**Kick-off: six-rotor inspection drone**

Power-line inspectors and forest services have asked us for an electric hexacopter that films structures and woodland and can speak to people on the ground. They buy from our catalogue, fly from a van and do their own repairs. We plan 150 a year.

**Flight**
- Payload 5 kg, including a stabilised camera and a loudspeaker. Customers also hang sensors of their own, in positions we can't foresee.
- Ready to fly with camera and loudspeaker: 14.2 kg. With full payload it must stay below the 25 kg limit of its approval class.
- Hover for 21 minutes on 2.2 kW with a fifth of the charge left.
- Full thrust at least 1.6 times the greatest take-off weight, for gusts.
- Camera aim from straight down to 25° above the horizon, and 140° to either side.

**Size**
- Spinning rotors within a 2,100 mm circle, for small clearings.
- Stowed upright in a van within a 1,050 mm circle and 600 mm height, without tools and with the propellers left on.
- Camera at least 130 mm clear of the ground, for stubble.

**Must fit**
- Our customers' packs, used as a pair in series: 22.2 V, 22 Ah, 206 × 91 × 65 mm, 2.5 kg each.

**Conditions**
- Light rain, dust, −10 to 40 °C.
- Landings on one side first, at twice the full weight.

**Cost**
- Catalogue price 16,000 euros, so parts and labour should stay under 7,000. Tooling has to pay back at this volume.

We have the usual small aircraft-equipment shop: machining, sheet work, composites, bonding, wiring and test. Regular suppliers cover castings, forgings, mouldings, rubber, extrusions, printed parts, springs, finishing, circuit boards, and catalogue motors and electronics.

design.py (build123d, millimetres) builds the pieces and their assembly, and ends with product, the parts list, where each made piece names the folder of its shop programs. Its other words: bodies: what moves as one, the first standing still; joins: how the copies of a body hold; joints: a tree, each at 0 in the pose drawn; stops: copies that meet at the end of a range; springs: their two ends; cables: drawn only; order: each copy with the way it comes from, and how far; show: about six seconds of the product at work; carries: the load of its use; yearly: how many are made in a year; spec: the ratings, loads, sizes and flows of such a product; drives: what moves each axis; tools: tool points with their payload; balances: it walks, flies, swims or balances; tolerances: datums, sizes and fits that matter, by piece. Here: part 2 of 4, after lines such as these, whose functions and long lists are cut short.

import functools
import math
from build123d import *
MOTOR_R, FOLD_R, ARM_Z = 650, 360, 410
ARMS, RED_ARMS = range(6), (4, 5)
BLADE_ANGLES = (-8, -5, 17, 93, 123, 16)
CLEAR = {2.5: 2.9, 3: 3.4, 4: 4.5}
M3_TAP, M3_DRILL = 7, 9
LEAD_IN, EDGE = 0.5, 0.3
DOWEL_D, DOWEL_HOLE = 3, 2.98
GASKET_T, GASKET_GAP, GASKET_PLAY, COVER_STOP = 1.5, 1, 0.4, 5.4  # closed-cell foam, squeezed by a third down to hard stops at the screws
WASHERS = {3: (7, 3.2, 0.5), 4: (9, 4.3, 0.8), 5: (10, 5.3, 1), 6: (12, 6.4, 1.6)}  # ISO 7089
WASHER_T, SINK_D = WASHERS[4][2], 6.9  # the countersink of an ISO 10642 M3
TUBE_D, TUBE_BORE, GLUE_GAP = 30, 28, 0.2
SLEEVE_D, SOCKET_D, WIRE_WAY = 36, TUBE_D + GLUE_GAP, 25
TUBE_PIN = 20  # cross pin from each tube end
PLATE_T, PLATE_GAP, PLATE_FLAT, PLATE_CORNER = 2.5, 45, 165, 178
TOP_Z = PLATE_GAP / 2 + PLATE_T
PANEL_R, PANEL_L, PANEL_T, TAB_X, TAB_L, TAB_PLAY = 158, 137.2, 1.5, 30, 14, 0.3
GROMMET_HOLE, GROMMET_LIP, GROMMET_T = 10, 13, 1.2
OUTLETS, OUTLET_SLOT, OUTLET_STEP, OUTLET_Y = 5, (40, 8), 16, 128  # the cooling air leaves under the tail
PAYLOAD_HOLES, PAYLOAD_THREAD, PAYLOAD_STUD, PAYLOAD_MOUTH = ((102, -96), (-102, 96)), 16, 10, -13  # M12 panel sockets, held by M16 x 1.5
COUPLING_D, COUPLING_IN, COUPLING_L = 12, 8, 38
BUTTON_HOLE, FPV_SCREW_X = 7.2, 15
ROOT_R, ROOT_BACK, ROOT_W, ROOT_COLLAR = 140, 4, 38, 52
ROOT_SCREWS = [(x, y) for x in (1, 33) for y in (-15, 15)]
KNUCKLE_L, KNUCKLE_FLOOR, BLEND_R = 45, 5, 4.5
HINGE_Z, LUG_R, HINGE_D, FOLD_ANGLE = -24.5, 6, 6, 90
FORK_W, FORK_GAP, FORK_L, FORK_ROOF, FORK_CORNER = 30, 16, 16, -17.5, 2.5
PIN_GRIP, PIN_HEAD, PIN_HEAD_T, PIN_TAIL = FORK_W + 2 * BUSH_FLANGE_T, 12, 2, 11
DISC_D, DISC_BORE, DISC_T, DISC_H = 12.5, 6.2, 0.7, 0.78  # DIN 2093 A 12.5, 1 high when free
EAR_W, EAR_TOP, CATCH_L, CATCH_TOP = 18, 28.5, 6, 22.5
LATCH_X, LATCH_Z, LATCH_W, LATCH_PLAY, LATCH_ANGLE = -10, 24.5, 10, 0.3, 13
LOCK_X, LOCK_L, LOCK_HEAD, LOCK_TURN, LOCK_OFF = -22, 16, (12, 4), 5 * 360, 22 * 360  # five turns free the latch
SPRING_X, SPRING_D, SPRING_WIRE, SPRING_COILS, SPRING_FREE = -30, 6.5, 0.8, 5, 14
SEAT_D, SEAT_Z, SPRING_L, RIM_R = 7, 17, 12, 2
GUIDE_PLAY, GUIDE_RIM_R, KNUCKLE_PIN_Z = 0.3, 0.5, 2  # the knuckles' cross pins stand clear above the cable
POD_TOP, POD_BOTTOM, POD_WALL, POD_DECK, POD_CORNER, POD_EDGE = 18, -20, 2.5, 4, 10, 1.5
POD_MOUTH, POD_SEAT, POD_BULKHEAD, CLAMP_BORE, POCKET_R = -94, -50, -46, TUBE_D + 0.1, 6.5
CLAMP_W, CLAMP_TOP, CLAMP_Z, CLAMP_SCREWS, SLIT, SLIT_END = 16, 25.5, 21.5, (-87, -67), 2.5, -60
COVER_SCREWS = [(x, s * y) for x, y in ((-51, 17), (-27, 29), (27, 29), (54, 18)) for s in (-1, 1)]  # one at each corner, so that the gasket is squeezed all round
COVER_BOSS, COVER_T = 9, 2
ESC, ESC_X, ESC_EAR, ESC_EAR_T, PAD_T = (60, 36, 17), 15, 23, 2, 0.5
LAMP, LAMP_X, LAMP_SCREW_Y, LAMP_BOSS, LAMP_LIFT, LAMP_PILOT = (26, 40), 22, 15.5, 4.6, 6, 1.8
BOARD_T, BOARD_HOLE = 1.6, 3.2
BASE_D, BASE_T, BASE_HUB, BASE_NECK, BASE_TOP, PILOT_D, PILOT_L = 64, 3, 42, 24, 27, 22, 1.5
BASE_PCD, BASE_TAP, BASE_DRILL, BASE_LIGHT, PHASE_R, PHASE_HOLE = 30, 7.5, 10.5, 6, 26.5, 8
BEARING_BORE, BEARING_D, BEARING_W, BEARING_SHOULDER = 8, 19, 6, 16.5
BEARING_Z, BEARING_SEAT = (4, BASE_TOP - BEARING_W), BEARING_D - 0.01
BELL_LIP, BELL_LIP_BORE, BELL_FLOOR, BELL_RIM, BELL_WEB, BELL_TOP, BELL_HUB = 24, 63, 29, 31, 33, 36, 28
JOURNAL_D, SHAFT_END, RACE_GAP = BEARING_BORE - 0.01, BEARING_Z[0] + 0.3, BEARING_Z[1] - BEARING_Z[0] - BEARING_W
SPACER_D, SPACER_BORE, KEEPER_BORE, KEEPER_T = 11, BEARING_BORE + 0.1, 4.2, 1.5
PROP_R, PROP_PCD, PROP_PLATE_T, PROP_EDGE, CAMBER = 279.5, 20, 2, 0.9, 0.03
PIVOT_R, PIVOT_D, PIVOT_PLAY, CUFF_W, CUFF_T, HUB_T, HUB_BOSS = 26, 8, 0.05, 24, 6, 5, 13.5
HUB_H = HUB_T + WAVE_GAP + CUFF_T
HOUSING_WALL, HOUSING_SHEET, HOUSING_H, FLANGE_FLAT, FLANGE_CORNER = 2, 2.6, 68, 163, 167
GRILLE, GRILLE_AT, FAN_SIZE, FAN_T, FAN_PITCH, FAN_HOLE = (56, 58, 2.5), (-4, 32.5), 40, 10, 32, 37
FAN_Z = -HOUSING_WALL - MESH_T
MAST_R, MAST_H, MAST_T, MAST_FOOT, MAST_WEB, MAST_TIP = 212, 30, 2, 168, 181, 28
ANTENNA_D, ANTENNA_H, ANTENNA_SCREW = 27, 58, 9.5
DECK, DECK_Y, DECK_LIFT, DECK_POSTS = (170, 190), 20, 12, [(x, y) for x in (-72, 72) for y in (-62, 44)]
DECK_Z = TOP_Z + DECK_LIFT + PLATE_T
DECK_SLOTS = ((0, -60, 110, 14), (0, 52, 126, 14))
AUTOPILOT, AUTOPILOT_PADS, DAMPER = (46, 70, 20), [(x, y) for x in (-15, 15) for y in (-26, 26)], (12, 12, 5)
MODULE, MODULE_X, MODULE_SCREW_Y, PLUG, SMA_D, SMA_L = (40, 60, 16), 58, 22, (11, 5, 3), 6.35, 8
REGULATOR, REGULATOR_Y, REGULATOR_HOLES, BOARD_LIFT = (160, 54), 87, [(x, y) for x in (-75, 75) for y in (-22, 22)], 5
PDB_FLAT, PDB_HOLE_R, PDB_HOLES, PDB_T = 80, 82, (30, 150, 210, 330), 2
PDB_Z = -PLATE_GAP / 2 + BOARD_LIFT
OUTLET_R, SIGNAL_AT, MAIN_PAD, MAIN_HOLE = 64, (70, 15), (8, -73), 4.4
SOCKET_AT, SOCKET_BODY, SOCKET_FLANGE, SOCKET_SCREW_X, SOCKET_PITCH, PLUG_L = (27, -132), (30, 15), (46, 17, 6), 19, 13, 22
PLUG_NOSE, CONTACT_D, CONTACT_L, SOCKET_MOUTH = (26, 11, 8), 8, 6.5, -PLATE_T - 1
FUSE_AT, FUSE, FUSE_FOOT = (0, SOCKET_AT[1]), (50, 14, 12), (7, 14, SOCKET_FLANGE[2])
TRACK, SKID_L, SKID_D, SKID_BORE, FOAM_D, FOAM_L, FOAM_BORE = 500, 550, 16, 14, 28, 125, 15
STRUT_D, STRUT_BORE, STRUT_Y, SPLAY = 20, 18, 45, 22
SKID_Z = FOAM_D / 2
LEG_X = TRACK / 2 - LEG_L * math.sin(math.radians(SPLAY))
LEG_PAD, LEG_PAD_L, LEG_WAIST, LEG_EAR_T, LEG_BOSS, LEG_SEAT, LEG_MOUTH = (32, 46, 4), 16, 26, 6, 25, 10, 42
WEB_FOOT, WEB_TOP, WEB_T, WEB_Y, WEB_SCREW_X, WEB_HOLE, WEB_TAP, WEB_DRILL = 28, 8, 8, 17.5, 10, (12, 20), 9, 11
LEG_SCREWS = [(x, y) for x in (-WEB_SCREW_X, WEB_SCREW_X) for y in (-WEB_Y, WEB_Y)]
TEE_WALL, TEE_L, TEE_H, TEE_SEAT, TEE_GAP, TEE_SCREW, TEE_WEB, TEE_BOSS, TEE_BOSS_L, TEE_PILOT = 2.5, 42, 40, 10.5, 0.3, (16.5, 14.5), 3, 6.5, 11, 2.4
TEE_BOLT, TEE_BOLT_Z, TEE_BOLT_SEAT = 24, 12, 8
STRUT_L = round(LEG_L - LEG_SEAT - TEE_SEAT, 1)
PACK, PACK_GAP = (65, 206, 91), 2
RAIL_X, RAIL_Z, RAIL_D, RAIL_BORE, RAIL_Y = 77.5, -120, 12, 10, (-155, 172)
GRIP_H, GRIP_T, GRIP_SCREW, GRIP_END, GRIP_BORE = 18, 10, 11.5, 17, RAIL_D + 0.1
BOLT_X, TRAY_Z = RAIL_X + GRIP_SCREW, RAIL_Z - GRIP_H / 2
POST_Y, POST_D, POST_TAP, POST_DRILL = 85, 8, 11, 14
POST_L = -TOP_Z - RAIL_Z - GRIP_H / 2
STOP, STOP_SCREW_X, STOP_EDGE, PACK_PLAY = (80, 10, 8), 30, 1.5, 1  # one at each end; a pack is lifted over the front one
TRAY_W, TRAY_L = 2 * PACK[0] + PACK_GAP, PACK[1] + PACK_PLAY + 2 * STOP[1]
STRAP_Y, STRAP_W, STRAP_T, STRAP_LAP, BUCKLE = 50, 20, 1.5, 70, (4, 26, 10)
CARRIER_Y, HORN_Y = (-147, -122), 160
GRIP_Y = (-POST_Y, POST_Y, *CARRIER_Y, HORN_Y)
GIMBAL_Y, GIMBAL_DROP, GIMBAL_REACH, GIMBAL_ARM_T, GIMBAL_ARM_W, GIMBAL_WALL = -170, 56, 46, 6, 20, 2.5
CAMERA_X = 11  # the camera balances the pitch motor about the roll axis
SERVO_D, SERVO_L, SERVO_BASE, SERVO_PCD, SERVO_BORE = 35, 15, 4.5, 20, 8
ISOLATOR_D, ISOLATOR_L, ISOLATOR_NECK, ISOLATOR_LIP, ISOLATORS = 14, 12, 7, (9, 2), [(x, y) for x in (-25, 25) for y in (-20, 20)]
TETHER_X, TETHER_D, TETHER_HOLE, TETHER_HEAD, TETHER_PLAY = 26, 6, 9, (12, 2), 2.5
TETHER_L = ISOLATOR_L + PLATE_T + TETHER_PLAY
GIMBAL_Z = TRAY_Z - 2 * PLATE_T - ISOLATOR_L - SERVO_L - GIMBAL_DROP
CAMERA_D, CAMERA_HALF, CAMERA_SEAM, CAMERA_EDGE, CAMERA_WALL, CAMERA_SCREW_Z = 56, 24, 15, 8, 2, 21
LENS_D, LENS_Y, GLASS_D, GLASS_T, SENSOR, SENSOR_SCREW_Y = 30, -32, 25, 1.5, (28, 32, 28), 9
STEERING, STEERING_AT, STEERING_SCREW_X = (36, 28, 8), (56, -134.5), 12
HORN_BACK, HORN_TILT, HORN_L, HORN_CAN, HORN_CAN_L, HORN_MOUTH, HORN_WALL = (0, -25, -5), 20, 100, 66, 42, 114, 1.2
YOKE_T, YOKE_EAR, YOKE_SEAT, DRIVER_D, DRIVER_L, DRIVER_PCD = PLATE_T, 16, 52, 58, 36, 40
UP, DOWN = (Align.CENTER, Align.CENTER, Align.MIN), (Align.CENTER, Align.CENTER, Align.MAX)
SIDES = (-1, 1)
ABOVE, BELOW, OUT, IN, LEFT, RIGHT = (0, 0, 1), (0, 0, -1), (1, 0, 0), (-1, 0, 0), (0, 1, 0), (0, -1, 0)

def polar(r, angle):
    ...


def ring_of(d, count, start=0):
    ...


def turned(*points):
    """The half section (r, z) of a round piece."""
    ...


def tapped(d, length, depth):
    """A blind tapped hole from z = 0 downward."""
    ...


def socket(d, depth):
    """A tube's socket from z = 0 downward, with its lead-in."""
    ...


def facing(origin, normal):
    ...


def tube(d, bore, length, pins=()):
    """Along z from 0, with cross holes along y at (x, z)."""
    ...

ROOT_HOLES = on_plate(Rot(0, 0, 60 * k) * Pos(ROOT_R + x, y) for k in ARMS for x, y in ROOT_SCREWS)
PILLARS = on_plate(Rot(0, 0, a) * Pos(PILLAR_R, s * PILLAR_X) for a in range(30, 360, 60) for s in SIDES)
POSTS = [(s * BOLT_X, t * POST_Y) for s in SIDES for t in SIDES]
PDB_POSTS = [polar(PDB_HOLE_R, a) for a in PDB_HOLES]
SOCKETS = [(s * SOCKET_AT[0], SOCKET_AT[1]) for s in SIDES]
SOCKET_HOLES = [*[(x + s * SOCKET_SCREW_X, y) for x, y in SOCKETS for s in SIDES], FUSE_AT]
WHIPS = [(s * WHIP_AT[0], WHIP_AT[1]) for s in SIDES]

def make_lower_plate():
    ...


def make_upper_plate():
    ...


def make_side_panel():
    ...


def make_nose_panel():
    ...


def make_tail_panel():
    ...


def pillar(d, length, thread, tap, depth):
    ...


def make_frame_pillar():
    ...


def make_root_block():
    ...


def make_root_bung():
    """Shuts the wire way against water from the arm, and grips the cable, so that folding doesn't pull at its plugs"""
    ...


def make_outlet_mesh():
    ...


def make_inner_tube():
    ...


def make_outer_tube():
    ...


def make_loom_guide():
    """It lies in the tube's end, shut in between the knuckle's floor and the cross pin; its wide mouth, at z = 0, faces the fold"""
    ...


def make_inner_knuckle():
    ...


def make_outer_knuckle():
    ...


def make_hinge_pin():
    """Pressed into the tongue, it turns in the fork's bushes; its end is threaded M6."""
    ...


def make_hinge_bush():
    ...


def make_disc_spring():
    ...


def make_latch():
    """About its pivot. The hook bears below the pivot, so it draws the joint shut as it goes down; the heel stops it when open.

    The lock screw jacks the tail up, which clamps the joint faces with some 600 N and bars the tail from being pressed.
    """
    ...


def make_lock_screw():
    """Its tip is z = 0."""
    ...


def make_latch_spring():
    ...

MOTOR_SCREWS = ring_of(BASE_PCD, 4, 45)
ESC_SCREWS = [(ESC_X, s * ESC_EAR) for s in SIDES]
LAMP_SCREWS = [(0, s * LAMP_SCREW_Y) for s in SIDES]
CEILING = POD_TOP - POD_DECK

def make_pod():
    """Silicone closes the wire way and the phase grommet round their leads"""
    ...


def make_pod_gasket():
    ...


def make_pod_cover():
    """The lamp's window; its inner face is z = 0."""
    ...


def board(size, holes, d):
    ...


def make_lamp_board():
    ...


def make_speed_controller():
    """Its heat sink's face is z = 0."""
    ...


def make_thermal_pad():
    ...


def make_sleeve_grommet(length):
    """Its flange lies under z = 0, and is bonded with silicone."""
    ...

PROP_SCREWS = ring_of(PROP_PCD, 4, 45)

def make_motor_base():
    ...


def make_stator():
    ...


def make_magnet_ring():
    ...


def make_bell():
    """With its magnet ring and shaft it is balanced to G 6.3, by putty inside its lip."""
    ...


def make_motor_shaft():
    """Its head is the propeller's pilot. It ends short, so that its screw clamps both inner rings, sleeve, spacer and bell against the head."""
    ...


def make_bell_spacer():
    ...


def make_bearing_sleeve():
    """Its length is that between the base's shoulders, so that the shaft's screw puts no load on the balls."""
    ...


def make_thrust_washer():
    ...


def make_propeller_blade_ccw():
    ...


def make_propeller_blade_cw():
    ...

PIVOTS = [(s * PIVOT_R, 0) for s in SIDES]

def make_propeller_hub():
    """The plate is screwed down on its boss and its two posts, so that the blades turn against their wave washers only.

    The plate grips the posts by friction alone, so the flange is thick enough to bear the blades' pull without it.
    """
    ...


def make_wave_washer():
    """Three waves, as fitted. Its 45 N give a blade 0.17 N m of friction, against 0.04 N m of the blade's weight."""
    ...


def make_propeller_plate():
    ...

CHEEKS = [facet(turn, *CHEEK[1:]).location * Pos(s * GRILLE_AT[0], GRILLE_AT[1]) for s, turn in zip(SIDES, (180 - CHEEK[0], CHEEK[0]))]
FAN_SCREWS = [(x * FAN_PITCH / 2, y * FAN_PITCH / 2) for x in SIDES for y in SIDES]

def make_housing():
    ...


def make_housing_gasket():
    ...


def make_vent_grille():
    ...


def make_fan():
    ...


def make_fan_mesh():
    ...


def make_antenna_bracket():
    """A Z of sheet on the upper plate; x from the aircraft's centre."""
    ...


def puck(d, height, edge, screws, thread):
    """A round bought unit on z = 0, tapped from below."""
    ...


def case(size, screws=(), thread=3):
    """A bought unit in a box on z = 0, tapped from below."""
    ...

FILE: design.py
ANTENNA_SCREWS = [(0, s * ANTENNA_SCREW) for s in SIDES]
MODULE_SCREWS = [(0, s * MODULE_SCREW_Y) for s in SIDES]
FPV_SCREWS = [(s * FPV_SCREW_X, 0) for s in SIDES]


# The modules' sockets, each with the way that it faces
AUTOPILOT_PORTS = {"5 V A": (-8, 28, AUTOPILOT[2], ABOVE), "5 V B": (8, 28, AUTOPILOT[2], ABOVE), "compass": (0, 14, AUTOPILOT[2], ABOVE),
                   "receiver": (-15, 0, AUTOPILOT[2], ABOVE), "radio": (15, 0, AUTOPILOT[2], ABOVE), "motors": (0, -AUTOPILOT[1] / 2, 14, RIGHT)}
RECEIVER_PORTS = {"data": (0, 0, MODULE[2], ABOVE), "coax 1": (-MODULE[0] / 2, 0, 8, IN), "coax 2": (0, -MODULE[1] / 2, 8, RIGHT)}
RADIO_PORTS = {"data": (0, 0, MODULE[2], ABOVE), "supply": (8, 22, MODULE[2], ABOVE), "audio": (-10, 14, MODULE[2], ABOVE),
               "pilot video": (-9, -MODULE[1] / 2, 8, RIGHT), "camera": (7, -MODULE[1] / 2, 8, RIGHT),
               "coax 1": (-13, MODULE[1] / 2, 10, LEFT), "coax 2": (1, MODULE[1] / 2, 10, LEFT)}


def module(size, ports, screws=()):
    """A case with its keyed plugs and SMA sockets."""
    with BuildPart() as unit:
        add(case(size, screws))
        for name, (*place, way) in ports.items():
            with Locations(Plane(place, x_dir=OUT if way != IN else LEFT, z_dir=way)):
                if name.startswith("coax"):
                    Cylinder(SMA_D / 2, SMA_L, align=UP)
                else:
                    Box(*PLUG, align=UP)
                    with Locations((0, PLUG[1] / 2)):
                        Box(PLUG[0] / 3, 1.6, PLUG[2], align=UP)
    return unit.part


def make_pilot_camera():
    with BuildPart() as camera:
        add(case((44, 30, 20), FPV_SCREWS))
        with Locations((0, 0, 20)):
            Cylinder(8, 6, align=UP)
        with Locations((0, 0, 26)):
            Cone(4, 6.5, 1.5, align=DOWN, mode=Mode.SUBTRACT)
    return camera.part


def make_whip_antenna():
    """Hangs under z = 0 by its SMA bulkhead stud, 1/4-36."""
    with BuildPart() as whip:
        revolve(turned((0, -62), (3.5, -62), (4.5, -60), (5, -10), (5, 0), (SMA_D / 2, 0), (SMA_D / 2, SMA_L), (0, SMA_L)), Axis.Z)
    return whip.part


def make_avionics_deck():
    with BuildPart() as deck:
        with BuildSketch():
            with Locations((0, DECK_Y)):
                RectangleRounded(*DECK, 8)
            for x, y, length, width in DECK_SLOTS:
                with Locations((x, y)):
                    SlotOverall(length, width, mode=Mode.SUBTRACT)
        extrude(amount=PLATE_T)
        with Locations(*DECK_HOLES):
            Hole(CLEAR[3] / 2)
    return deck.part


MODULE_HOLES = [(s * MODULE_X, y) for s in SIDES for _, y in MODULE_SCREWS]
REGULATOR_POSTS = [(x, REGULATOR_Y + y) for x, y in REGULATOR_HOLES]
DECK_HOLES = [*DECK_POSTS, *MODULE_HOLES, *REGULATOR_POSTS]


def make_regulator_board():
    return board(REGULATOR, REGULATOR_HOLES, BOARD_HOLE)


def make_distribution_board():
    with BuildPart() as bare:
        with BuildSketch():
            RegularPolygon(PDB_FLAT, 6, major_radius=False, rotation=30)
            with Locations(*PDB_POSTS):
                Circle(BOARD_HOLE / 2, mode=Mode.SUBTRACT)
            with Locations(*[(s * MAIN_PAD[0], MAIN_PAD[1]) for s in SIDES]):
                Circle(MAIN_HOLE / 2, mode=Mode.SUBTRACT)
        extrude(amount=PDB_T)
    return bare.part


CONTACTS = [(s * SOCKET_PITCH / 2, 0) for s in SIDES]


def plug_nose(play):
    """One round end keys the poles."""
    with BuildSketch() as nose:
        Rectangle(PLUG_NOSE[0] + play, PLUG_NOSE[1] + play)
        fillet(nose.vertices().group_by(Axis.X)[-1], PLUG_NOSE[1] / 2 - 0.5)
    return nose.sketch


def make_battery_socket():
    """Its flange lies on z = 0, its mouth looks down; the pins stand back inside it."""
    with BuildPart() as inlet:
        add(case(SOCKET_FLANGE))
        with BuildSketch():
            RectangleRounded(*SOCKET_BODY, 2)
        extrude(amount=SOCKET_MOUTH)
        with Locations((-SOCKET_SCREW_X, 0), (SOCKET_SCREW_X, 0)):
            Hole(1.5)
        with BuildSketch(Plane.XY.offset(SOCKET_MOUTH)):
            add(plug_nose(0.3))
        extrude(amount=PLUG_NOSE[2] + 0.2, mode=Mode.SUBTRACT)
        with BuildSketch(Plane.XY.offset(SOCKET_MOUTH + PLUG_NOSE[2] + 0.2)), Locations(*CONTACTS):
            Circle(CONTACT_D / 2 + 0.01)
        extrude(amount=-CONTACT_L)
    return inlet.part


def make_pack_fuse():
    """The link between the packs. Its foot stands between the battery sockets, and its tags are soldered to their inner contacts."""
    with BuildPart() as fuse:
        Box(*FUSE_FOOT, align=UP)
        with Locations((0, 0, FUSE_FOOT[2])):
            Box(*FUSE, align=UP)
        Cylinder(1.5, 6, align=UP, mode=Mode.SUBTRACT)
    return fuse.part


def make_battery_plug():
    """The pack's live contacts are sleeves, sunk in its nose."""
    with BuildPart() as plug:
        with BuildSketch():
            RectangleRounded(*SOCKET_BODY, 2)
        extrude(amount=-PLUG_L)
        extrude(plug_nose(0), PLUG_NOSE[2])
        with BuildSketch(), Locations(*CONTACTS):
            Circle(CONTACT_D / 2)
        extrude(amount=PLUG_NOSE[2], mode=Mode.SUBTRACT)
    return plug.part


def make_payload_socket():
    """Its flange lies under z = 0; the plugs of its two leads pass its hole and its nut."""
    stud, bore, floor = PAYLOAD_THREAD / 2, COUPLING_D / 2, PAYLOAD_MOUTH + COUPLING_IN + 1
    with BuildPart() as inlet:
        revolve(turned((0, floor), (bore, floor), (bore, PAYLOAD_MOUTH), (bore + 1.3, PAYLOAD_MOUTH), (bore + 1.3, -3), (stud + 1.5, -3), (stud + 1.5, 0),
                       (stud, 0), (stud, PAYLOAD_STUD), (0, PAYLOAD_STUD)), Axis.Z)
    return inlet.part


def make_payload_plug():
    """Its coupling ring bears on z = 0."""
    r = COUPLING_D / 2
    with BuildPart() as plug:
        revolve(turned((0, -COUPLING_L), (4, -COUPLING_L), (r + 1, -26), (r + 1, -11), (r + 1.5, -11), (r + 1.5, 0), (r, 0), (r, COUPLING_IN), (0, COUPLING_IN)), Axis.Z)
    return plug.part


# ---------------------------------------------------------------- landing gear

LEG_FACE = Plane.XY.rotated((0, SPLAY, 0))


def make_leg_socket():
    """The strut leaves along -z; the slanted face through the origin lies under the lower plate. Its two ears are screwed on from below."""
    with BuildPart() as leg:
        with BuildSketch(Plane.XY.offset(-LEG_PAD_L)):
            RectangleRounded(*LEG_PAD)
        extrude(amount=2 * LEG_PAD_L)
        Cylinder(LEG_BOSS / 2, LEG_MOUTH, align=DOWN)
        split(bisect_by=LEG_FACE, keep=Keep.BOTTOM)
        with Locations(Pos(0, 0, -LEG_MOUTH) * Rot(180, 0, 0)):
            add(socket(STRUT_D + GLUE_GAP, LEG_MOUTH - LEG_SEAT), mode=Mode.SUBTRACT)
        with Locations(LEG_FACE):
            with Locations(*[(0, s * LEG_WAIST, -LEG_EAR_T) for s in SIDES]):
                Box(2 * LEG_PAD[0], LEG_WAIST, LEG_MOUTH, align=DOWN, mode=Mode.SUBTRACT)
            with Locations(*LEG_SCREWS):
                Hole(CLEAR[4] / 2)
        with Locations(Plane.XZ), Locations((0, -LEG_SEAT - TUBE_PIN)):
            Hole(DOWEL_HOLE / 2)
    return leg.part


def make_leg_web():
    """Two stand over each leg and take its screws, so that a landing loads both plates in their planes"""
    shoulder = WEB_DRILL + 2
    with BuildPart() as web:
        with BuildSketch(Plane.XZ):
            Polygon((-WEB_FOOT / 2, 0), (WEB_FOOT / 2, 0), (WEB_FOOT / 2, shoulder), (WEB_TOP / 2, PLATE_GAP), (-WEB_TOP / 2, PLATE_GAP), (-WEB_FOOT / 2, shoulder), align=None)
            with Locations((0, WEB_HOLE[1] / 2 + 4)):
                SlotOverall(WEB_HOLE[1], WEB_HOLE[0], rotation=90, mode=Mode.SUBTRACT)
        extrude(amount=WEB_T / 2, both=True)
        with Locations(Pos(0, 0, PLATE_GAP), *(Pos(s * WEB_SCREW_X, 0) * Rot(180, 0, 0) for s in SIDES)):
            add(tapped(4, WEB_TAP, WEB_DRILL), mode=Mode.SUBTRACT)
    return web.part


def make_strut():
    with BuildPart() as strut:
        add(tube(STRUT_D, STRUT_BORE, STRUT_L, [(0, STRUT_L - TUBE_PIN)]))
        with Locations(Plane.YZ), Locations((0, TEE_BOLT - TEE_SEAT)):
            Hole(CLEAR[3] / 2)
    return strut.part


def make_skid():
    return tube(SKID_D, SKID_BORE, SKID_L)


def make_skid_sleeve():
    return tube(FOAM_D, FOAM_BORE, FOAM_L)


def make_skid_plug():
    """Its three fins are 14.6 across when free, and are drawn as the tube has bent them"""
    core, fin = SKID_BORE / 2 - 1.2, SKID_BORE / 2 + 0.02
    fins = [p for z in (-12, -8, -4) for p in ((core, z), (fin, z + 1), (fin, z + 2.2), (core, z + 2.2))]
    with BuildPart() as plug:
        revolve(turned((0, -12), *fins, (core, 0), (SKID_D / 2 + 1, 0), (SKID_D / 2, 2.5), (0, 3)), Axis.Z)
    return plug.part


def tee_grooves():
    """The skid along x and the strut along y, cored out under the strut's shoulder."""
    with BuildPart() as tubes:
        Cylinder(SKID_D / 2, 2 * TEE_L, rotation=(0, 90, 0))
        with Locations(facing((0, TEE_SEAT, 0), (0, 1, 0))):
            Cylinder(STRUT_D / 2, TEE_H, align=UP)
            Cone(SKID_D / 2 - 1, STRUT_BORE / 2, TEE_SEAT, align=DOWN)
    return tubes.part


def make_tee_half():
    """Two of these pinch a strut to its skid: each has one clearance hole and one screw boss, and a bolt passes both and the strut."""
    skid, strut, (x, y) = SKID_D / 2 + TEE_WALL, STRUT_D / 2 + TEE_WALL, TEE_SCREW
    with BuildPart() as tee:
        Cylinder(skid, TEE_L + 2, rotation=(0, 90, 0))
        with Locations(facing((0, 0, 0), (0, 1, 0))):
            revolve(turned((0, 0), (skid - 1, 0), (strut, TEE_SEAT - TEE_WALL), (strut, TEE_H + 1), (0, TEE_H + 1)).moved(Rot(-90, 0, 0)), Axis.Y)
        with BuildSketch():
            Polygon((-TEE_L / 2, 0), (TEE_L / 2, 0), (TEE_L / 2, y + 3), (strut - 1, TEE_H - 8), (1 - strut, TEE_H - 8), (-TEE_L / 2, y + 3), align=None)
        extrude(amount=TEE_WEB)
        with Locations((x, y)):
            Cone(TEE_BOSS / 2 + 0.2, TEE_BOSS / 2, TEE_BOSS_L, align=UP)
        with Locations((0, TEE_BOLT, TEE_BOLT_Z)):
            Cylinder(TEE_BOLT_SEAT / 2, TEE_WALL, align=DOWN)
            Cylinder(TEE_BOLT_SEAT / 2, TEE_WALL, align=UP, mode=Mode.SUBTRACT)
        with BuildSketch(Plane.XY.offset(TEE_GAP)), Locations((0, TEE_H)):
            Rectangle(TEE_L, 2 * TEE_H, align=(Align.CENTER, Align.MAX))
        extrude(amount=STRUT_D, taper=1.5, mode=Mode.INTERSECT)
        add(tee_grooves(), mode=Mode.SUBTRACT)
        with Locations((x, y)):
            Cone(TEE_PILOT / 2 - 0.1, TEE_PILOT / 2 + 0.03, TEE_BOSS_L, align=UP, mode=Mode.SUBTRACT)
        with Locations((-x, y), (0, TEE_BOLT)):
            Hole(CLEAR[3] / 2)
    return tee.part


# ---------------------------------------------------------------- battery bay and rails

def make_tray_post():
    return pillar(POST_D, POST_L, 4, POST_TAP, POST_DRILL)


def make_rail():
    return tube(RAIL_D, RAIL_BORE, RAIL_Y[1] - RAIL_Y[0])


def make_rail_clamp():
    """The screw that hangs a plate on it also draws the slit shut."""
    with BuildPart() as clamp:
        with BuildSketch(Plane.XZ) as side:
            with Locations((-GRIP_H / 2, 0)):
                Rectangle(GRIP_H / 2 + GRIP_END, GRIP_H, align=(Align.MIN, Align.CENTER))
            fillet(side.vertices().group_by(Axis.X)[0], 6)
            Circle(GRIP_BORE / 2, mode=Mode.SUBTRACT)
            Rectangle(GRIP_END, SLIT, align=(Align.MIN, Align.CENTER), mode=Mode.SUBTRACT)
        extrude(amount=GRIP_T / 2, both=True)
        with Locations((GRIP_SCREW, 0)):
            Hole(CLEAR[4] / 2)
    return clamp.part


STOPS_AT = [(0, s * (TRAY_L - STOP[1]) / 2) for s in SIDES]
STOP_SCREWS = [(s * STOP_SCREW_X, y) for _, y in STOPS_AT for s in SIDES]


def make_battery_tray():
    with BuildPart() as tray:
        with BuildSketch() as plan:
            Rectangle(TRAY_W, TRAY_L)
            with Locations((0, -POST_Y), (0, POST_Y)):
                Rectangle(2 * BOLT_X + 14, 22)
            fillet(plan.vertices(), 4)
            with GridLocations(PACK[0], 2 * STRAP_Y - 35, 2, 3):
                RectangleRounded(36, 30, 6, mode=Mode.SUBTRACT)
        extrude(amount=PLATE_T)
        with Locations(*POSTS):
            Hole(CLEAR[4] / 2)
        with Locations(*STOP_SCREWS):
            Hole(CLEAR[3] / 2)
    return tray.part


def make_battery_stop():
    with BuildPart() as stop:
        with BuildSketch():
            RectangleRounded(*STOP[:2], 2)
        extrude(amount=STOP[2])
        chamfer(stop.edges().group_by(Axis.Z)[-1], STOP_EDGE)
        with Locations((-STOP_SCREW_X, 0), (STOP_SCREW_X, 0)):
            Hole(TEE_PILOT / 2)
    return stop.part


def make_battery():
    with BuildPart() as pack:
        Box(*PACK, align=UP)
        fillet(pack.edges(), 4)
    return pack.part


def make_battery_strap():
    """Round both packs and the tray; its end is drawn through the buckle and laid back on itself."""
    height = PACK[2] + PLATE_T
    with BuildPart() as strap:
        with BuildSketch(Plane.XZ) as loop, Locations((0, height / 2)):
            RectangleRounded(TRAY_W + 2 * STRAP_T, height + 2 * STRAP_T, STRAP_T)
            Rectangle(TRAY_W, height, mode=Mode.SUBTRACT)
        extrude(amount=STRAP_W / 2, both=True)
        with Locations((TRAY_W / 2 + STRAP_T, 0, height - BUCKLE[2])):
            Box(*BUCKLE, align=(Align.MIN, Align.CENTER, Align.CENTER))
            Box(STRAP_T, STRAP_W, STRAP_LAP, align=(Align.MIN, Align.CENTER, Align.MAX))
    return strap.part


CARRIER_BOLTS = [(s * BOLT_X, y) for s in SIDES for y in CARRIER_Y]
CARRIER_ISOLATORS = [(x, GIMBAL_Y + y) for x, y in ISOLATORS]
TETHERS = [(s * TETHER_X, 0) for s in SIDES]
CARRIER_TETHERS = [(x, GIMBAL_Y) for x, _ in TETHERS]
STEERING_SCREWS = [(s * STEERING_SCREW_X, 0) for s in SIDES]
STEERING_HOLES = [(STEERING_AT[0] + x, STEERING_AT[1]) for x, _ in STEERING_SCREWS]


def make_payload_plate():
    """The packs pass over it, so its screws are sunk."""
    wing, front, back, tongue, tip = BOLT_X + 7, CARRIER_Y[0] - 7, CARRIER_Y[1] + 7, 33, GIMBAL_Y - 28
    with BuildPart() as plate:
        with BuildSketch() as plan:
            Polygon((-wing, back), (-wing, front), (-tongue - 14, front), (-tongue, front - 14), (-tongue, tip),
                    (tongue, tip), (tongue, front - 14), (tongue + 14, front), (wing, front), (wing, back), align=None)
            fillet(plan.vertices(), 5)
            with Locations((0, GIMBAL_Y)):
                Circle(12, mode=Mode.SUBTRACT)
        extrude(amount=PLATE_T)
        with Locations(*CARRIER_BOLTS):
            Hole(CLEAR[4] / 2)
        with Locations(*CARRIER_ISOLATORS):
            Hole(ISOLATOR_NECK / 2)
        with Locations((0, 0, PLATE_T)), Locations(*STEERING_HOLES, *CARRIER_TETHERS):
            CounterSinkHole(CLEAR[3] / 2, SINK_D / 2, counter_sink_angle=90)
    return plate.part


# ---------------------------------------------------------------- gimbal and loudspeaker

SERVO_SCREWS = ring_of(SERVO_PCD, 3, 90)
PITCH_X = CAMERA_X - CAMERA_HALF - SERVO_L
# Each motor stands on its stator's foot, with z toward its rotor
YAW_FOOT = Plane((0, 0, GIMBAL_DROP + SERVO_L), x_dir=(1, 0, 0), z_dir=(0, 0, -1)).location
ROLL_FOOT = Plane((0, GIMBAL_REACH + SERVO_L, 0), x_dir=(-1, 0, 0), z_dir=(0, -1, 0)).location
PITCH_FOOT = Plane((PITCH_X, 0, 0), x_dir=(0, 0, 1), z_dir=(1, 0, 0)).location
ROTOR_FACE, STATOR_FACE = Pos(0, 0, SERVO_L), Rot(0, 180, 0)


def make_gimbal_plate():
    with BuildPart() as plate:
        with BuildSketch():
            RectangleRounded(2 * ISOLATORS[-1][0] + 16, 2 * ISOLATORS[-1][1] + 16, 8)
        extrude(amount=PLATE_T)
        Hole(SERVO_BORE / 2)
        with Locations(*ISOLATORS):
            Hole(ISOLATOR_NECK / 2)
        with Locations(*TETHERS):
            Hole(TETHER_HOLE / 2)
        with Locations(*ring_of(SERVO_PCD, 3, -90)):
            Hole(CLEAR[2.5] / 2)
    return plate.part


def make_isolator():
    """A hollow ball, buttoned into both plates. Four of 0.8 N/mm carry the gimbal's 0.28 kg at 17 Hz, which passes a tenth of the rotors' 60 Hz."""
    neck, (lip, lip_t), half, wall = ISOLATOR_NECK / 2, ISOLATOR_LIP, ISOLATOR_L / 2, 1.2
    bore, end = neck - wall, half + PLATE_T + lip_t
    with BuildPart() as ball:
        with BuildSketch(Plane.XZ):
            with BuildLine():
                for s in SIDES:
                    Polyline((lip / 2, s * half), (neck, s * half), (neck, s * (end - lip_t)), (lip / 2, s * (end - lip_t)), (neck - EDGE, s * end), (bore, s * end), (bore, s * (half - wall)))
                ThreePointArc((lip / 2, -half), (ISOLATOR_D / 2, 0), (lip / 2, half))
                ThreePointArc((bore, wall - half), (ISOLATOR_D / 2 - wall, 0), (bore, half - wall))
            make_face()
        revolve(axis=Axis.Z)
    return ball.part


def make_gimbal_tether():
    """Hangs under z = 0 and passes the gimbal's plate without touching it; its head catches the gimbal if a ball tears."""
    (head, head_t), r = TETHER_HEAD, TETHER_D / 2
    with BuildPart() as tether:
        revolve(turned((0, -TETHER_L - head_t), (head / 2, -TETHER_L - head_t), (head / 2, -TETHER_L), (r, -TETHER_L), (r, -EDGE), (r - EDGE, 0), (0, 0)), Axis.Z)
        add(tapped(3, M3_TAP, M3_DRILL), mode=Mode.SUBTRACT)
    return tether.part


def make_gimbal_stator():
    with BuildPart() as stator:
        revolve(turned((SERVO_BORE / 2, 0), (SERVO_D / 2, 0), (SERVO_D / 2, SERVO_BASE), (14, SERVO_BASE), (14, SERVO_L - SERVO_BASE - 0.1), (SERVO_BORE / 2, SERVO_L - SERVO_BASE - 0.1)), Axis.Z)
        with Locations(*SERVO_SCREWS):
            Cylinder(1.25, SERVO_BASE, align=UP, mode=Mode.SUBTRACT)
    return stator.part


def make_gimbal_rotor():
    with BuildPart() as rotor:
        revolve(turned((14.1, SERVO_BASE + 0.4), (SERVO_D / 2, SERVO_BASE + 0.4), (SERVO_D / 2, SERVO_L - 0.8), (SERVO_D / 2 - 0.8, SERVO_L), (SERVO_BORE / 2, SERVO_L),
                       (SERVO_BORE / 2, SERVO_L - SERVO_BASE), (14.1, SERVO_L - SERVO_BASE)), Axis.Z)
        with Locations(*SERVO_SCREWS):
            Hole(1.25)
    return rotor.part

def gimbal_arm(plane, path, faces):
    """A bar bent along path, with a seat on each of two motor faces."""
    with BuildPart() as arm:
        with BuildSketch(plane):
            with BuildLine():
                FilletPolyline(*path, radius=2 * GIMBAL_ARM_T)
            trace(line_width=GIMBAL_ARM_T)
        extrude(amount=GIMBAL_ARM_W / 2, both=True)
        with Locations(*faces):
            Cylinder(SERVO_D / 2, GIMBAL_ARM_T, align=UP)
            Cylinder(SERVO_BORE / 2, GIMBAL_ARM_T, align=UP, mode=Mode.SUBTRACT)
            with Locations(*SERVO_SCREWS):
                Cylinder(CLEAR[2.5] / 2, GIMBAL_ARM_T, align=UP, mode=Mode.SUBTRACT)
                with Locations((0, 0, GIMBAL_WALL)):
                    Cylinder(2.8, GIMBAL_ARM_T - GIMBAL_WALL, align=UP, mode=Mode.SUBTRACT)
    return arm.part


def make_yaw_arm():
    top, back = GIMBAL_DROP - GIMBAL_ARM_T / 2, GIMBAL_REACH + SERVO_L + GIMBAL_ARM_T / 2
    return gimbal_arm(Plane.YZ, ((0, top), (back, top), (back, 0)), (YAW_FOOT * ROTOR_FACE, ROLL_FOOT * STATOR_FACE))


def make_roll_arm():
    back, side = GIMBAL_REACH - GIMBAL_ARM_T / 2, PITCH_X - GIMBAL_ARM_T / 2
    return gimbal_arm(Plane.XY, ((0, back), (side, back), (side, 0)), (ROLL_FOOT * ROTOR_FACE, PITCH_FOOT * STATOR_FACE))


CAMERA_SCREWS = [(0, s * CAMERA_SCREW_Z) for s in SIDES]
SENSOR_SCREWS = [(s * SENSOR_SCREW_Y, 0) for s in SIDES]


def camera_drum(inset):
    with BuildPart() as drum:
        Cylinder(CAMERA_D / 2 - inset, 2 * (CAMERA_HALF - (GIMBAL_WALL if inset else 0)), rotation=(0, 90, 0))
        fillet(drum.edges().filter_by(GeomType.CIRCLE), CAMERA_EDGE - inset)
    return drum.part


def make_camera_shell():
    with BuildPart() as shell:
        add(camera_drum(0))
        split(bisect_by=Plane.YZ.offset(CAMERA_SEAM), keep=Keep.BOTTOM)
        with BuildSketch(Plane.XZ):
            Circle(LENS_D / 2 - 0.5)
        extrude(amount=-LENS_Y)
        add(camera_drum(CAMERA_WALL), mode=Mode.SUBTRACT)
        with BuildSketch(Plane.YZ.offset(CAMERA_SEAM)), Locations(*[(0, s * (CAMERA_SCREW_Z + 1.5)) for s in SIDES]):
            SlotOverall(9, 6, rotation=90)
        extrude(amount=-12)
        with Locations(Plane.YZ.offset(CAMERA_SEAM)), Locations(*CAMERA_SCREWS):
            Cylinder(LAMP_PILOT / 2, 8, align=DOWN, mode=Mode.SUBTRACT)
        with Locations(Plane.XZ.offset(-LENS_Y)):
            Cylinder(GLASS_D / 2 + 0.15, GLASS_T + LEAD_IN, align=DOWN, mode=Mode.SUBTRACT)
            Cylinder(GLASS_D / 2 - 2, -LENS_Y, align=DOWN, mode=Mode.SUBTRACT)
        with Locations(Pos(-CAMERA_X, 0, 0) * PITCH_FOOT * ROTOR_FACE):
            Cylinder(SERVO_BORE / 2, GIMBAL_WALL, align=UP, mode=Mode.SUBTRACT)
            with Locations(*SERVO_SCREWS):
                Cylinder(CLEAR[2.5] / 2, GIMBAL_WALL, align=UP, mode=Mode.SUBTRACT)
    return shell.part


def make_camera_lid():
    """It carries the camera block on a pad."""
    with BuildPart() as lid:
        add(camera_drum(0))
        split(bisect_by=Plane.YZ.offset(CAMERA_SEAM))
        add(camera_drum(CAMERA_WALL), mode=Mode.SUBTRACT)
        with BuildSketch(Plane.YZ.offset(CAMERA_SEAM)):
            SlotCenterToCenter(2 * CAMERA_SCREW_Z, 7, rotation=90)
            SlotCenterToCenter(2 * SENSOR_SCREW_Y, 9)
        extrude(amount=CAMERA_HALF - CAMERA_SEAM - GIMBAL_WALL)
        with BuildSketch(Plane.YZ.offset(CAMERA_SEAM)):
            SlotCenterToCenter(2 * SENSOR_SCREW_Y, 9)
        extrude(amount=SENSOR[0] / 2 - CAMERA_SEAM)
        with Locations(Plane.YZ.offset(CAMERA_SEAM + CAMERA_WALL)), Locations(*CAMERA_SCREWS, *SENSOR_SCREWS):
            Hole(CLEAR[2.5] / 2 - 0.1)
            Cylinder(2.6, CAMERA_HALF, align=UP, mode=Mode.SUBTRACT)
    return lid.part


def make_camera_block():
    """Its tapped side is z = 0; the lens looks along -x."""
    with BuildPart() as block:
        add(case((SENSOR[1], SENSOR[2], SENSOR[0]), SENSOR_SCREWS, 2.5))
        with Locations(facing((-SENSOR[1] / 2, 0, SENSOR[0] / 2), (-1, 0, 0))):
            Cylinder(10, 7, align=UP)
    return block.part


HORN_AXIS = Plane(HORN_BACK, x_dir=(1, 0, 0), z_dir=(0, *polar(1, -HORN_TILT))).location
DRIVER_SCREWS = ring_of(DRIVER_PCD, 3, 90)


def horn_line():
    """The middle of the horn's wall, from the lead's hole to the rim."""
    can, mouth = (HORN_CAN - HORN_WALL) / 2, (HORN_MOUTH - HORN_WALL) / 2
    with BuildLine() as wall:
        Polyline((GROMMET_HOLE / 2, HORN_WALL / 2), (can, HORN_WALL / 2), (can, HORN_CAN_L), (mouth, HORN_CAN_L + 26), (mouth, HORN_L))
        for corner, radius in ((HORN_WALL / 2, 5), (HORN_CAN_L, 10), (HORN_CAN_L + 26, 35)):
            fillet([v for v in wall.vertices() if v.X > can - 1 and abs(v.Y - corner) < 1e-4], radius)
    return wall.line


def make_horn():
    with BuildPart() as horn:
        with BuildSketch(Plane.XZ):
            trace(horn_line().edges(), HORN_WALL)
        revolve(axis=Axis.Z)
        with Locations(*DRIVER_SCREWS):
            Cylinder(CLEAR[3] / 2, HORN_WALL, align=UP, mode=Mode.SUBTRACT)
    return horn.part


def yoke_web():
    """On the horn's back; y points downward."""
    end = BOLT_X + YOKE_EAR / 2
    with BuildSketch() as web:
        Polygon((-end, 4), (end, 4), (end, 16), (0, YOKE_SEAT / 2 + 1), (-end, 16), align=None)
        Circle(YOKE_SEAT / 2)
        Circle(GROMMET_HOLE / 2, mode=Mode.SUBTRACT)
        with Locations(*DRIVER_SCREWS):
            Circle(CLEAR[3] / 2, mode=Mode.SUBTRACT)
    return web.sketch


YOKE_CORNER = HORN_BACK[1] - YOKE_T / 2 / math.cos(math.radians(HORN_TILT)) - (HORN_BACK[2] + YOKE_T / 2) * math.tan(math.radians(HORN_TILT))


def make_horn_yoke():
    """The top of its two ears is z = 0."""
    down, back = polar(12, HORN_TILT)
    with BuildPart() as yoke:
        with BuildSketch(Plane(HORN_AXIS)):
            add(yoke_web())
        extrude(amount=-YOKE_T)
        with BuildSketch(Plane.YZ.offset(-BOLT_X), Plane.YZ.offset(BOLT_X)):
            with BuildLine():
                FilletPolyline((0, -YOKE_T / 2), (YOKE_CORNER, -YOKE_T / 2), (YOKE_CORNER - back, -YOKE_T / 2 - down), radius=1.5 * YOKE_T)
            trace(line_width=YOKE_T)
        extrude(amount=YOKE_EAR / 2, both=True)
        with Locations((-BOLT_X, 0), (BOLT_X, 0)):
            Cylinder(YOKE_EAR / 2, YOKE_T, align=DOWN)
            Cylinder(CLEAR[4] / 2, YOKE_T, align=DOWN, mode=Mode.SUBTRACT)
    return yoke.part


def make_horn_driver():
    """With its amplifier and re-entrant cone."""
    with BuildPart() as driver:
        revolve(turned((0, 0), (DRIVER_D / 2 - 2, 0), (DRIVER_D / 2, 2), (DRIVER_D / 2, DRIVER_L), (12, DRIVER_L + 6), (22, 74), (18, 84), (0, 90)), Axis.Z)
        with Locations(*DRIVER_SCREWS):
            Cylinder(1.5, 7, align=UP, mode=Mode.SUBTRACT)
    return driver.part


# ---------------------------------------------------------------- standard parts

@functools.cache
def make_screw(kind, d, length):
    head, height = {("ISO4762", 3): (5.5, 3), ("ISO4762", 4): (7, 4), ("ISO7380", 2.5): (4.7, 1.4), ("ISO7380", 3): (5.7, 1.65), ("ISO7380", 4): (7.6, 2.2),
                    ("ISO10642", 3): (6.72, 1.86), ("ISO10642", 4): (8.96, 2.48), ("TAPPING", 2.2): (4.2, 1.8), ("TAPPING", 2.9): (5.5, 2.4)}[kind, d]
    r, point = d / 2, (0.8 * d if kind == "TAPPING" else 0.12 * d)
    shank = ((0, -length), (0.2 * r if kind == "TAPPING" else 0.77 * r, -length), (r, point - length))
    top = 0 if kind == "ISO10642" else height
    with BuildPart() as screw:
        with BuildSketch(Plane.XZ):
            with BuildLine():
                if kind == "ISO10642":
                    Polyline(*shank, (r, -height), (head / 2, 0), (0, 0), close=True)
                elif kind == "ISO4762":
                    Polyline(*shank, (r, 0), (head / 2, 0), (head / 2, 0.9 * height), (0.45 * head, height), (0, height), close=True)
                else:
                    Polyline((0.25 * head, height), (0, height), *shank, (r, 0), (head / 2, 0), (head / 2, 0.2 * height))
                    RadiusArc((head / 2, 0.2 * height), (0.25 * head, height), -0.6 * head)
            make_face()
        revolve(axis=Axis.Z)
        with BuildSketch(Plane.XY.offset(top)):
            if kind == "TAPPING":
                Rectangle(0.5 * head, 0.6)
                Rectangle(0.6, 0.5 * head)
            else:
                RegularPolygon((0.4 if kind == "ISO4762" else 0.31) * d, 6, major_radius=False)
        extrude(amount=-0.55 * height, mode=Mode.SUBTRACT)
    return screw.part


def make_hexagon(flats, bore, height):
    """A plain nut or a threaded spacer."""
    with BuildPart() as nut:
        with BuildSketch():
            RegularPolygon(flats / 2, 6, major_radius=False)
            Circle(bore / 2, mode=Mode.SUBTRACT)
        extrude(amount=height)
    return nut.part


def make_lock_nut(d):
    flats, thread, collar, height = {3: (5.5, 2.4, 5.2, 4), 4: (7, 3.2, 6.6, 5), 6: (10, 5.2, 9.4, 7)}[d]
    with BuildPart() as nut:
        add(make_hexagon(flats, d, thread))
        add(tube(collar, d, height))
    return nut.part


def make_washer(d=4):
    return tube(*WASHERS[d])


@functools.cache
def make_dowel(length):
    with BuildPart() as dowel:
        Cylinder(DOWEL_D / 2, length, align=UP)
        chamfer(dowel.edges().filter_by(GeomType.CIRCLE), 0.3)
    return dowel.part


def make_button():
    with BuildPart() as button:
        revolve(turned((0, -12), (5, -12), (5, 0), (3.5, 0), (3.5, 5), (2.5, 5), (2.5, 9), (0, 9)), Axis.Z)
    return button.part


# ---------------------------------------------------------------- places

FRAME = Pos(0, 0, ARM_Z)
OVER, ALONG_X, ALONG_Y = Rot(180, 0, 0), Rot(0, 90, 0), Rot(-90, 0, 0)
ARM = [FRAME * Rot(0, 0, 60 * k) for k in ARMS]
ROOT = [a * Pos(ROOT_R, 0, 0) for a in ARM]
FOLD = [a * Pos(FOLD_R, 0, 0) for a in ARM]
POD = [a * Pos(MOTOR_R, 0, 0) for a in ARM]
MOTOR = [p * Pos(0, 0, POD_TOP) for p in POD]
ROTOR = [m * Rot(0, 0, BLADE_ANGLES[k] - 60 * k) for k, m in enumerate(MOTOR)]
HUB = [r * Pos(0, 0, BELL_TOP) for r in ROTOR]
PIVOT = [[h * Rot(0, 0, turn) * Pos(PIVOT_R, 0, 0) for turn in (0, 180)] for h in HUB]
COVER = [p * Pos(0, 0, POD_BOTTOM - GASKET_GAP) for p in POD]
PANEL = [FRAME * Rot(0, 0, 30 + 60 * k) * Plane.YZ.offset(PANEL_R - PANEL_T / 2).location for k in ARMS]
NOSE, TAIL = PANEL[4], PANEL[1]
HOUSING = FRAME * Pos(0, 0, TOP_Z + GASKET_GAP)
MAST = [ARM[k] * Pos(0, 0, TOP_Z) for k in (0, 3)]
SIDE = [Rot(0, 0, 0), Rot(0, 0, 180)]
LEG = [side * Pos(LEG_X, s * STRUT_Y, ARM_Z - TOP_Z) * Rot(0, -SPLAY, 0) for side in SIDE for s in SIDES]
TEE = [leg * Pos(0, 0, -LEG_SEAT - STRUT_L - TEE_SEAT) * Rot(0, 0, turn) * Plane.YZ.location for leg in LEG for turn in (0, 180)]
SKID = [side * Pos(TRACK / 2, 0, SKID_Z) for side in SIDE]
SKID_END = [skid * Rot(0, 0, turn) * ALONG_Y for skid in SKID for turn in (0, 180)]
GRIP = [FRAME * Pos(s * RAIL_X, y, RAIL_Z) * Rot(0, 0, 90 - 90 * s) for y in GRIP_Y for s in SIDES]
GIMBAL = FRAME * Pos(0, GIMBAL_Y, GIMBAL_Z)
CAMERA = GIMBAL * Pos(CAMERA_X, 0, 0)
SERVO = [GIMBAL * foot for foot in (YAW_FOOT, ROLL_FOOT, PITCH_FOOT)]
YOKE = FRAME * Pos(0, HORN_Y, TRAY_Z)
HORN = YOKE * HORN_AXIS
UNDER_TRAY = TRAY_Z - PLATE_T
AUTOPILOT_AT, RECEIVER_AT, RADIO_AT = (0, 0, DECK_Z + DAMPER[2]), (-MODULE_X, 0, DECK_Z), (MODULE_X, 0, DECK_Z)


def at(place, points, z, turn=Location()):
    return [place * Pos(x, y, z) * turn for x, y in points]


def copies(piece, places):
    return [place * piece for place in places]


def across(place, x, z, length):
    """A pin centred across the arm."""
    return place * Pos(x, -length / 2, z) * ALONG_Y


if __name__ == "__main__":
    pod, button_m3 = make_pod(), functools.partial(make_screw, "ISO7380", 3)
    mast_holes = [(ROOT_R + x, y) for x, y in ROOT_SCREWS[2:]]
    hinges, cuff = [across(f, 0, HINGE_Z, PIN_GRIP) for f in FOLD], Pos(0, 0, HUB_H - CUFF_T / 2)
    sunk = TRAY_Z - 0.09
    top_screws = [p for k in ARMS for p in at(ROOT[k], ROOT_SCREWS[:4 if k % 3 else 2], TOP_Z)]
    assembly = Compound(children=[
        FRAME * Pos(0, 0, -TOP_Z) * make_lower_plate(),  # Lower plate-1
        FRAME * Pos(0, 0, PLATE_GAP / 2) * make_upper_plate(),  # Upper plate-1
        *copies(make_side_panel(), [PANEL[k] for k in (0, 2, 3, 5)]),  # Side panel
        NOSE * make_nose_panel(),  # Nose panel-1
        TAIL * make_tail_panel(),  # Tail panel-1
        *copies(make_frame_pillar(), at(FRAME, PILLARS, -PLATE_GAP / 2)),  # Frame pillar
        *copies(button_m3(8), at(FRAME, PILLARS, -TOP_Z, OVER)),  # Pillar screw
        *copies(make_root_block(), ROOT),  # Root block
        *copies(button_m3(8), at(FRAME, ROOT_HOLES, -TOP_Z, OVER)),  # Lower root screw
        *copies(button_m3(8), top_screws),  # Upper root screw
        *copies(make_root_bung(), [r * Pos(-ROOT_BACK, 0, 0) * ALONG_X for r in ROOT]),  # Root bung
        FRAME * Pos(0, OUTLET_Y, -PLATE_GAP / 2) * make_outlet_mesh(),  # Outlet mesh-1
        # Arms
        *copies(make_inner_tube(), [r * ALONG_X for r in ROOT]),  # Inner tube
        *copies(make_outer_tube(), [f * Pos(KNUCKLE_FLOOR, 0, 0) * ALONG_X for f in FOLD]),  # Outer tube
        *copies(make_dowel(SLEEVE_D), [across(r, TUBE_PIN, 0, SLEEVE_D) for r in ROOT]),  # Root pin
        *copies(make_dowel(SLEEVE_D), [across(f, s * (KNUCKLE_FLOOR + TUBE_PIN), KNUCKLE_PIN_Z, SLEEVE_D) for s in SIDES for f in FOLD]),  # Knuckle pin
        *copies(make_loom_guide(), [f * Rot(0, 0, turn) * Pos(KNUCKLE_FLOOR, 0, 0) * ALONG_X for turn in (180, 0) for f in FOLD]),  # Loom guide
        *copies(make_inner_knuckle(), FOLD),  # Inner knuckle
        *copies(make_outer_knuckle(), FOLD),  # Outer knuckle
        *copies(make_hinge_bush(), [f * Rot(0, 0, turn) * across(Location(), 0, HINGE_Z, FORK_W) for f in FOLD for turn in (0, 180)]),  # Hinge bush
        *copies(make_hinge_pin(), hinges),  # Hinge pin
        *copies(make_washer(6), [h * Pos(0, 0, PIN_GRIP) for h in hinges]),  # Hinge washer
        *copies(make_disc_spring(), [h * Pos(0, 0, PIN_GRIP + WASHERS[6][2]) for h in hinges]),  # Disc spring
        *copies(make_lock_nut(6), [h * Pos(0, 0, PIN_GRIP + WASHERS[6][2] + DISC_H) for h in hinges]),  # Hinge nut
        *copies(make_latch(), [f * Pos(LATCH_X, 0, LATCH_Z) for f in FOLD]),  # Latch
        *copies(make_dowel(EAR_W), [across(f, LATCH_X, LATCH_Z, EAR_W) for f in FOLD]),  # Latch pin
        *copies(make_latch_spring(), [f * Pos(SPRING_X, 0, SEAT_Z) for f in FOLD]),  # Latch spring
        *copies(make_lock_screw(), [f * Pos(LOCK_X, 0, SEAT_Z) for f in FOLD]),  # Lock screw
        # Pods
        *copies(pod, [POD[k] for k in ARMS if k not in RED_ARMS]),  # Black pod
        *copies(pod, [POD[k] for k in RED_ARMS]),  # Red pod
        *copies(make_dowel(SLEEVE_D), [across(p, POD_SEAT - TUBE_PIN, 0, SLEEVE_D) for p in POD]),  # Pod pin
        *copies(make_screw("ISO4762", 3, CLAMP_W), [p * Pos(x, -CLAMP_W / 2, CLAMP_Z) * Rot(90, 0, 0) for p in POD for x in CLAMP_SCREWS]),  # Clamp screw
        *copies(make_thermal_pad(), [p * Pos(ESC_X, 0, CEILING - PAD_T) for p in POD]),  # Thermal pad
        *copies(make_speed_controller(), [p * Pos(ESC_X, 0, CEILING - PAD_T) for p in POD]),  # Speed controller
        *copies(button_m3(6), [q for p in POD for q in at(p, ESC_SCREWS, CEILING - PAD_T - ESC_EAR_T, OVER)]),  # Controller screw
        *copies(make_sleeve_grommet(POD_DECK), [p * Pos(-PHASE_R, 0, CEILING) for p in POD]),  # Phase grommet
        *copies(make_pod_gasket(), COVER),  # Pod gasket
        *copies(make_pod_cover(), COVER),  # Pod cover
        *copies(button_m3(8), [q for c in COVER for q in at(c, COVER_SCREWS, -COVER_T, OVER)]),  # Cover screw
        *copies(make_lamp_board(), [c * Pos(LAMP_X, 0, LAMP_LIFT + BOARD_T) * OVER for c in COVER]),  # Lamp board
        *copies(make_screw("TAPPING", 2.2, 6.5), [q for c in COVER for q in at(c * Pos(LAMP_X, 0), LAMP_SCREWS, LAMP_LIFT + BOARD_T)]),  # Lamp screw
        # Motors
        *copies(make_motor_base(), MOTOR),  # Motor base
        *copies(make_screw("ISO10642", 4, 10), [q for p in POD for q in at(p, MOTOR_SCREWS, CEILING + 0.12, OVER)]),  # Motor screw
        *copies(make_stator(), MOTOR),  # Stator
        *copies(tube(BEARING_D, 11.6, BEARING_W), [m * Pos(0, 0, z) for m in MOTOR for z in BEARING_Z]),  # Bearing outer ring
        *copies(tube(11.5, BEARING_BORE, BEARING_W), [r * Pos(0, 0, z) for r in ROTOR for z in BEARING_Z]),  # Bearing inner ring
        *copies(make_bearing_sleeve(), [r * Pos(0, 0, BEARING_Z[1] - RACE_GAP) for r in ROTOR]),  # Bearing sleeve
        *copies(make_magnet_ring(), ROTOR),  # Magnet ring
        *copies(make_bell(), ROTOR),  # Bell
        *copies(make_motor_shaft(), ROTOR),  # Motor shaft
        *copies(make_bell_spacer(), [r * Pos(0, 0, BASE_TOP) for r in ROTOR]),  # Bell spacer
        *copies(make_thrust_washer(), [r * Pos(0, 0, BEARING_Z[0] - KEEPER_T) for r in ROTOR]),  # Thrust washer
        *copies(make_screw("ISO7380", 4, 8), [r * Pos(0, 0, BEARING_Z[0] - KEEPER_T) * OVER for r in ROTOR]),  # Shaft screw
        # Propellers
        *copies(make_propeller_hub(), HUB),  # Propeller hub
        *copies(make_wave_washer(), [p * Pos(0, 0, HUB_T) for pair in PIVOT for p in pair]),  # Wave washer
        *copies(make_propeller_blade_ccw(), [p * cuff for pair in PIVOT[::2] for p in pair]),  # Propeller blade CCW
        *copies(make_propeller_blade_cw(), [p * cuff for pair in PIVOT[1::2] for p in pair]),  # Propeller blade CW
        *copies(make_propeller_plate(), [h * Pos(0, 0, HUB_H) for h in HUB]),  # Propeller plate
        *copies(make_screw("ISO7380", 4, 10), [q for h in HUB for q in at(h, PIVOTS, HUB_H + PROP_PLATE_T)]),  # Pivot screw
        *copies(make_screw("ISO4762", 3, 20), [q for h in HUB for q in at(h, PROP_SCREWS, HUB_H + PROP_PLATE_T)]),  # Propeller screw
        # Power
        FRAME * Pos(0, 0, PDB_Z) * make_distribution_board(),  # Distribution board-1
        FRAME * Pos(0, REGULATOR_Y, DECK_Z + BOARD_LIFT) * make_regulator_board(),  # Regulator board-1
        *copies(tube(6, BOARD_HOLE, BOARD_LIFT), at(FRAME, PDB_POSTS, -PLATE_GAP / 2) + at(FRAME, REGULATOR_POSTS, DECK_Z)),  # Board spacer
        *copies(button_m3(14), at(FRAME, PDB_POSTS, -TOP_Z, OVER) + at(FRAME, REGULATOR_POSTS, DECK_Z - PLATE_T, OVER)),  # Board screw
        *copies(make_lock_nut(3), at(FRAME, PDB_POSTS, PDB_Z + PDB_T) + at(FRAME, REGULATOR_POSTS, DECK_Z + BOARD_LIFT + BOARD_T)),  # Board nut
        *copies(make_battery_socket(), at(FRAME, SOCKETS, -PLATE_GAP / 2)),  # Battery socket
        FRAME * Pos(*FUSE_AT, -PLATE_GAP / 2) * make_pack_fuse(),  # Pack fuse-1
        *copies(button_m3(8), at(FRAME, SOCKET_HOLES, -TOP_Z, OVER)),  # Socket screw
        *copies(make_battery_plug(), at(FRAME, SOCKETS, SOCKET_MOUTH - PLATE_GAP / 2)),  # Battery plug
        *copies(make_battery(), at(FRAME, [(s * (PACK[0] + PACK_GAP) / 2, 0) for s in SIDES], TRAY_Z)),  # Battery
        *copies(make_battery_strap(), at(FRAME, [(0, s * STRAP_Y) for s in SIDES], UNDER_TRAY)),  # Battery strap
        *copies(make_payload_socket(), at(FRAME, PAYLOAD_HOLES, -TOP_Z)),  # Payload socket
        *copies(make_hexagon(19, PAYLOAD_THREAD, 3), at(FRAME, PAYLOAD_HOLES, -PLATE_GAP / 2)),  # Payload nut
        *copies(make_payload_plug(), at(FRAME, PAYLOAD_HOLES, PAYLOAD_MOUTH - TOP_Z)),  # Payload plug
        # Avionics
        FRAME * Pos(0, 0, DECK_Z - PLATE_T) * make_avionics_deck(),  # Avionics deck-1
        *copies(make_hexagon(5.5, 3, DECK_LIFT), at(FRAME, DECK_POSTS, TOP_Z)),  # Deck spacer
        *copies(button_m3(8), at(FRAME, DECK_POSTS, PLATE_GAP / 2, OVER) + at(FRAME, DECK_POSTS, DECK_Z)),  # Deck screw
        *copies(case(DAMPER), at(FRAME, AUTOPILOT_PADS, DECK_Z)),  # Autopilot damper
        FRAME * Pos(AUTOPILOT_AT) * module(AUTOPILOT, AUTOPILOT_PORTS),  # Autopilot-1
        FRAME * Pos(RECEIVER_AT) * module(MODULE, RECEIVER_PORTS, MODULE_SCREWS),  # Satellite receiver-1
        FRAME * Pos(RADIO_AT) * module(MODULE, RADIO_PORTS, MODULE_SCREWS),  # Radio link-1
        *copies(button_m3(6), at(FRAME, MODULE_HOLES, DECK_Z - PLATE_T, OVER)),  # Module screw
        *copies(make_whip_antenna(), at(FRAME, WHIPS, -TOP_Z)),  # Radio antenna
        *copies(make_hexagon(8, SMA_D, 2), at(FRAME, WHIPS, -PLATE_GAP / 2)),  # Antenna nut
        NOSE * Pos(0, 0, PANEL_T) * make_pilot_camera(),  # Pilot camera-1
        *copies(button_m3(6), at(NOSE, FPV_SCREWS, 0, OVER)),  # Pilot camera screw
        TAIL * make_button(),  # Arming button-1
        TAIL * Pos(0, 0, PANEL_T) * make_hexagon(10, 7, 2),  # Button nut-1
        *copies(make_antenna_bracket(), MAST),  # Antenna bracket
        *copies(button_m3(10), [q for m in MAST for q in at(m, mast_holes, MAST_T)]),  # Bracket screw
        *copies(puck(ANTENNA_D, ANTENNA_H, 5, ANTENNA_SCREWS, 2.5), [m * Pos(MAST_R, 0, MAST_H) for m in MAST]),  # Satellite antenna
        *copies(make_screw("ISO7380", 2.5, 6), [q for m in MAST for q in at(m * Pos(MAST_R, 0), ANTENNA_SCREWS, MAST_H - MAST_T, OVER)]),  # Antenna screw
        # Housing
        HOUSING * make_housing(),  # Housing-1
        FRAME * Pos(0, 0, TOP_Z) * make_housing_gasket(),  # Housing gasket-1
        *copies(make_washer(5), at(FRAME, PILLARS, TOP_Z)),  # Gasket stop
        *copies(make_washer(3), at(HOUSING, PILLARS, HOUSING_WALL)),  # Housing washer
        *copies(button_m3(12), at(HOUSING, PILLARS, HOUSING_WALL + WASHERS[3][2])),  # Housing screw
        *copies(make_vent_grille(), [HOUSING * c for c in CHEEKS]),  # Vent grille
        *copies(make_fan_mesh(), [HOUSING * c * Pos(0, 0, FAN_Z) for c in CHEEKS]),  # Fan mesh
        *copies(make_fan(), [HOUSING * c * Pos(0, 0, FAN_Z) for c in CHEEKS]),  # Fan
        *copies(button_m3(20), [q for c in CHEEKS for q in at(HOUSING * c, FAN_SCREWS, GRILLE[2])]),  # Fan screw
        *copies(make_lock_nut(3), [q for c in CHEEKS for q in at(HOUSING * c, FAN_SCREWS, FAN_Z - FAN_T, OVER)]),  # Fan nut
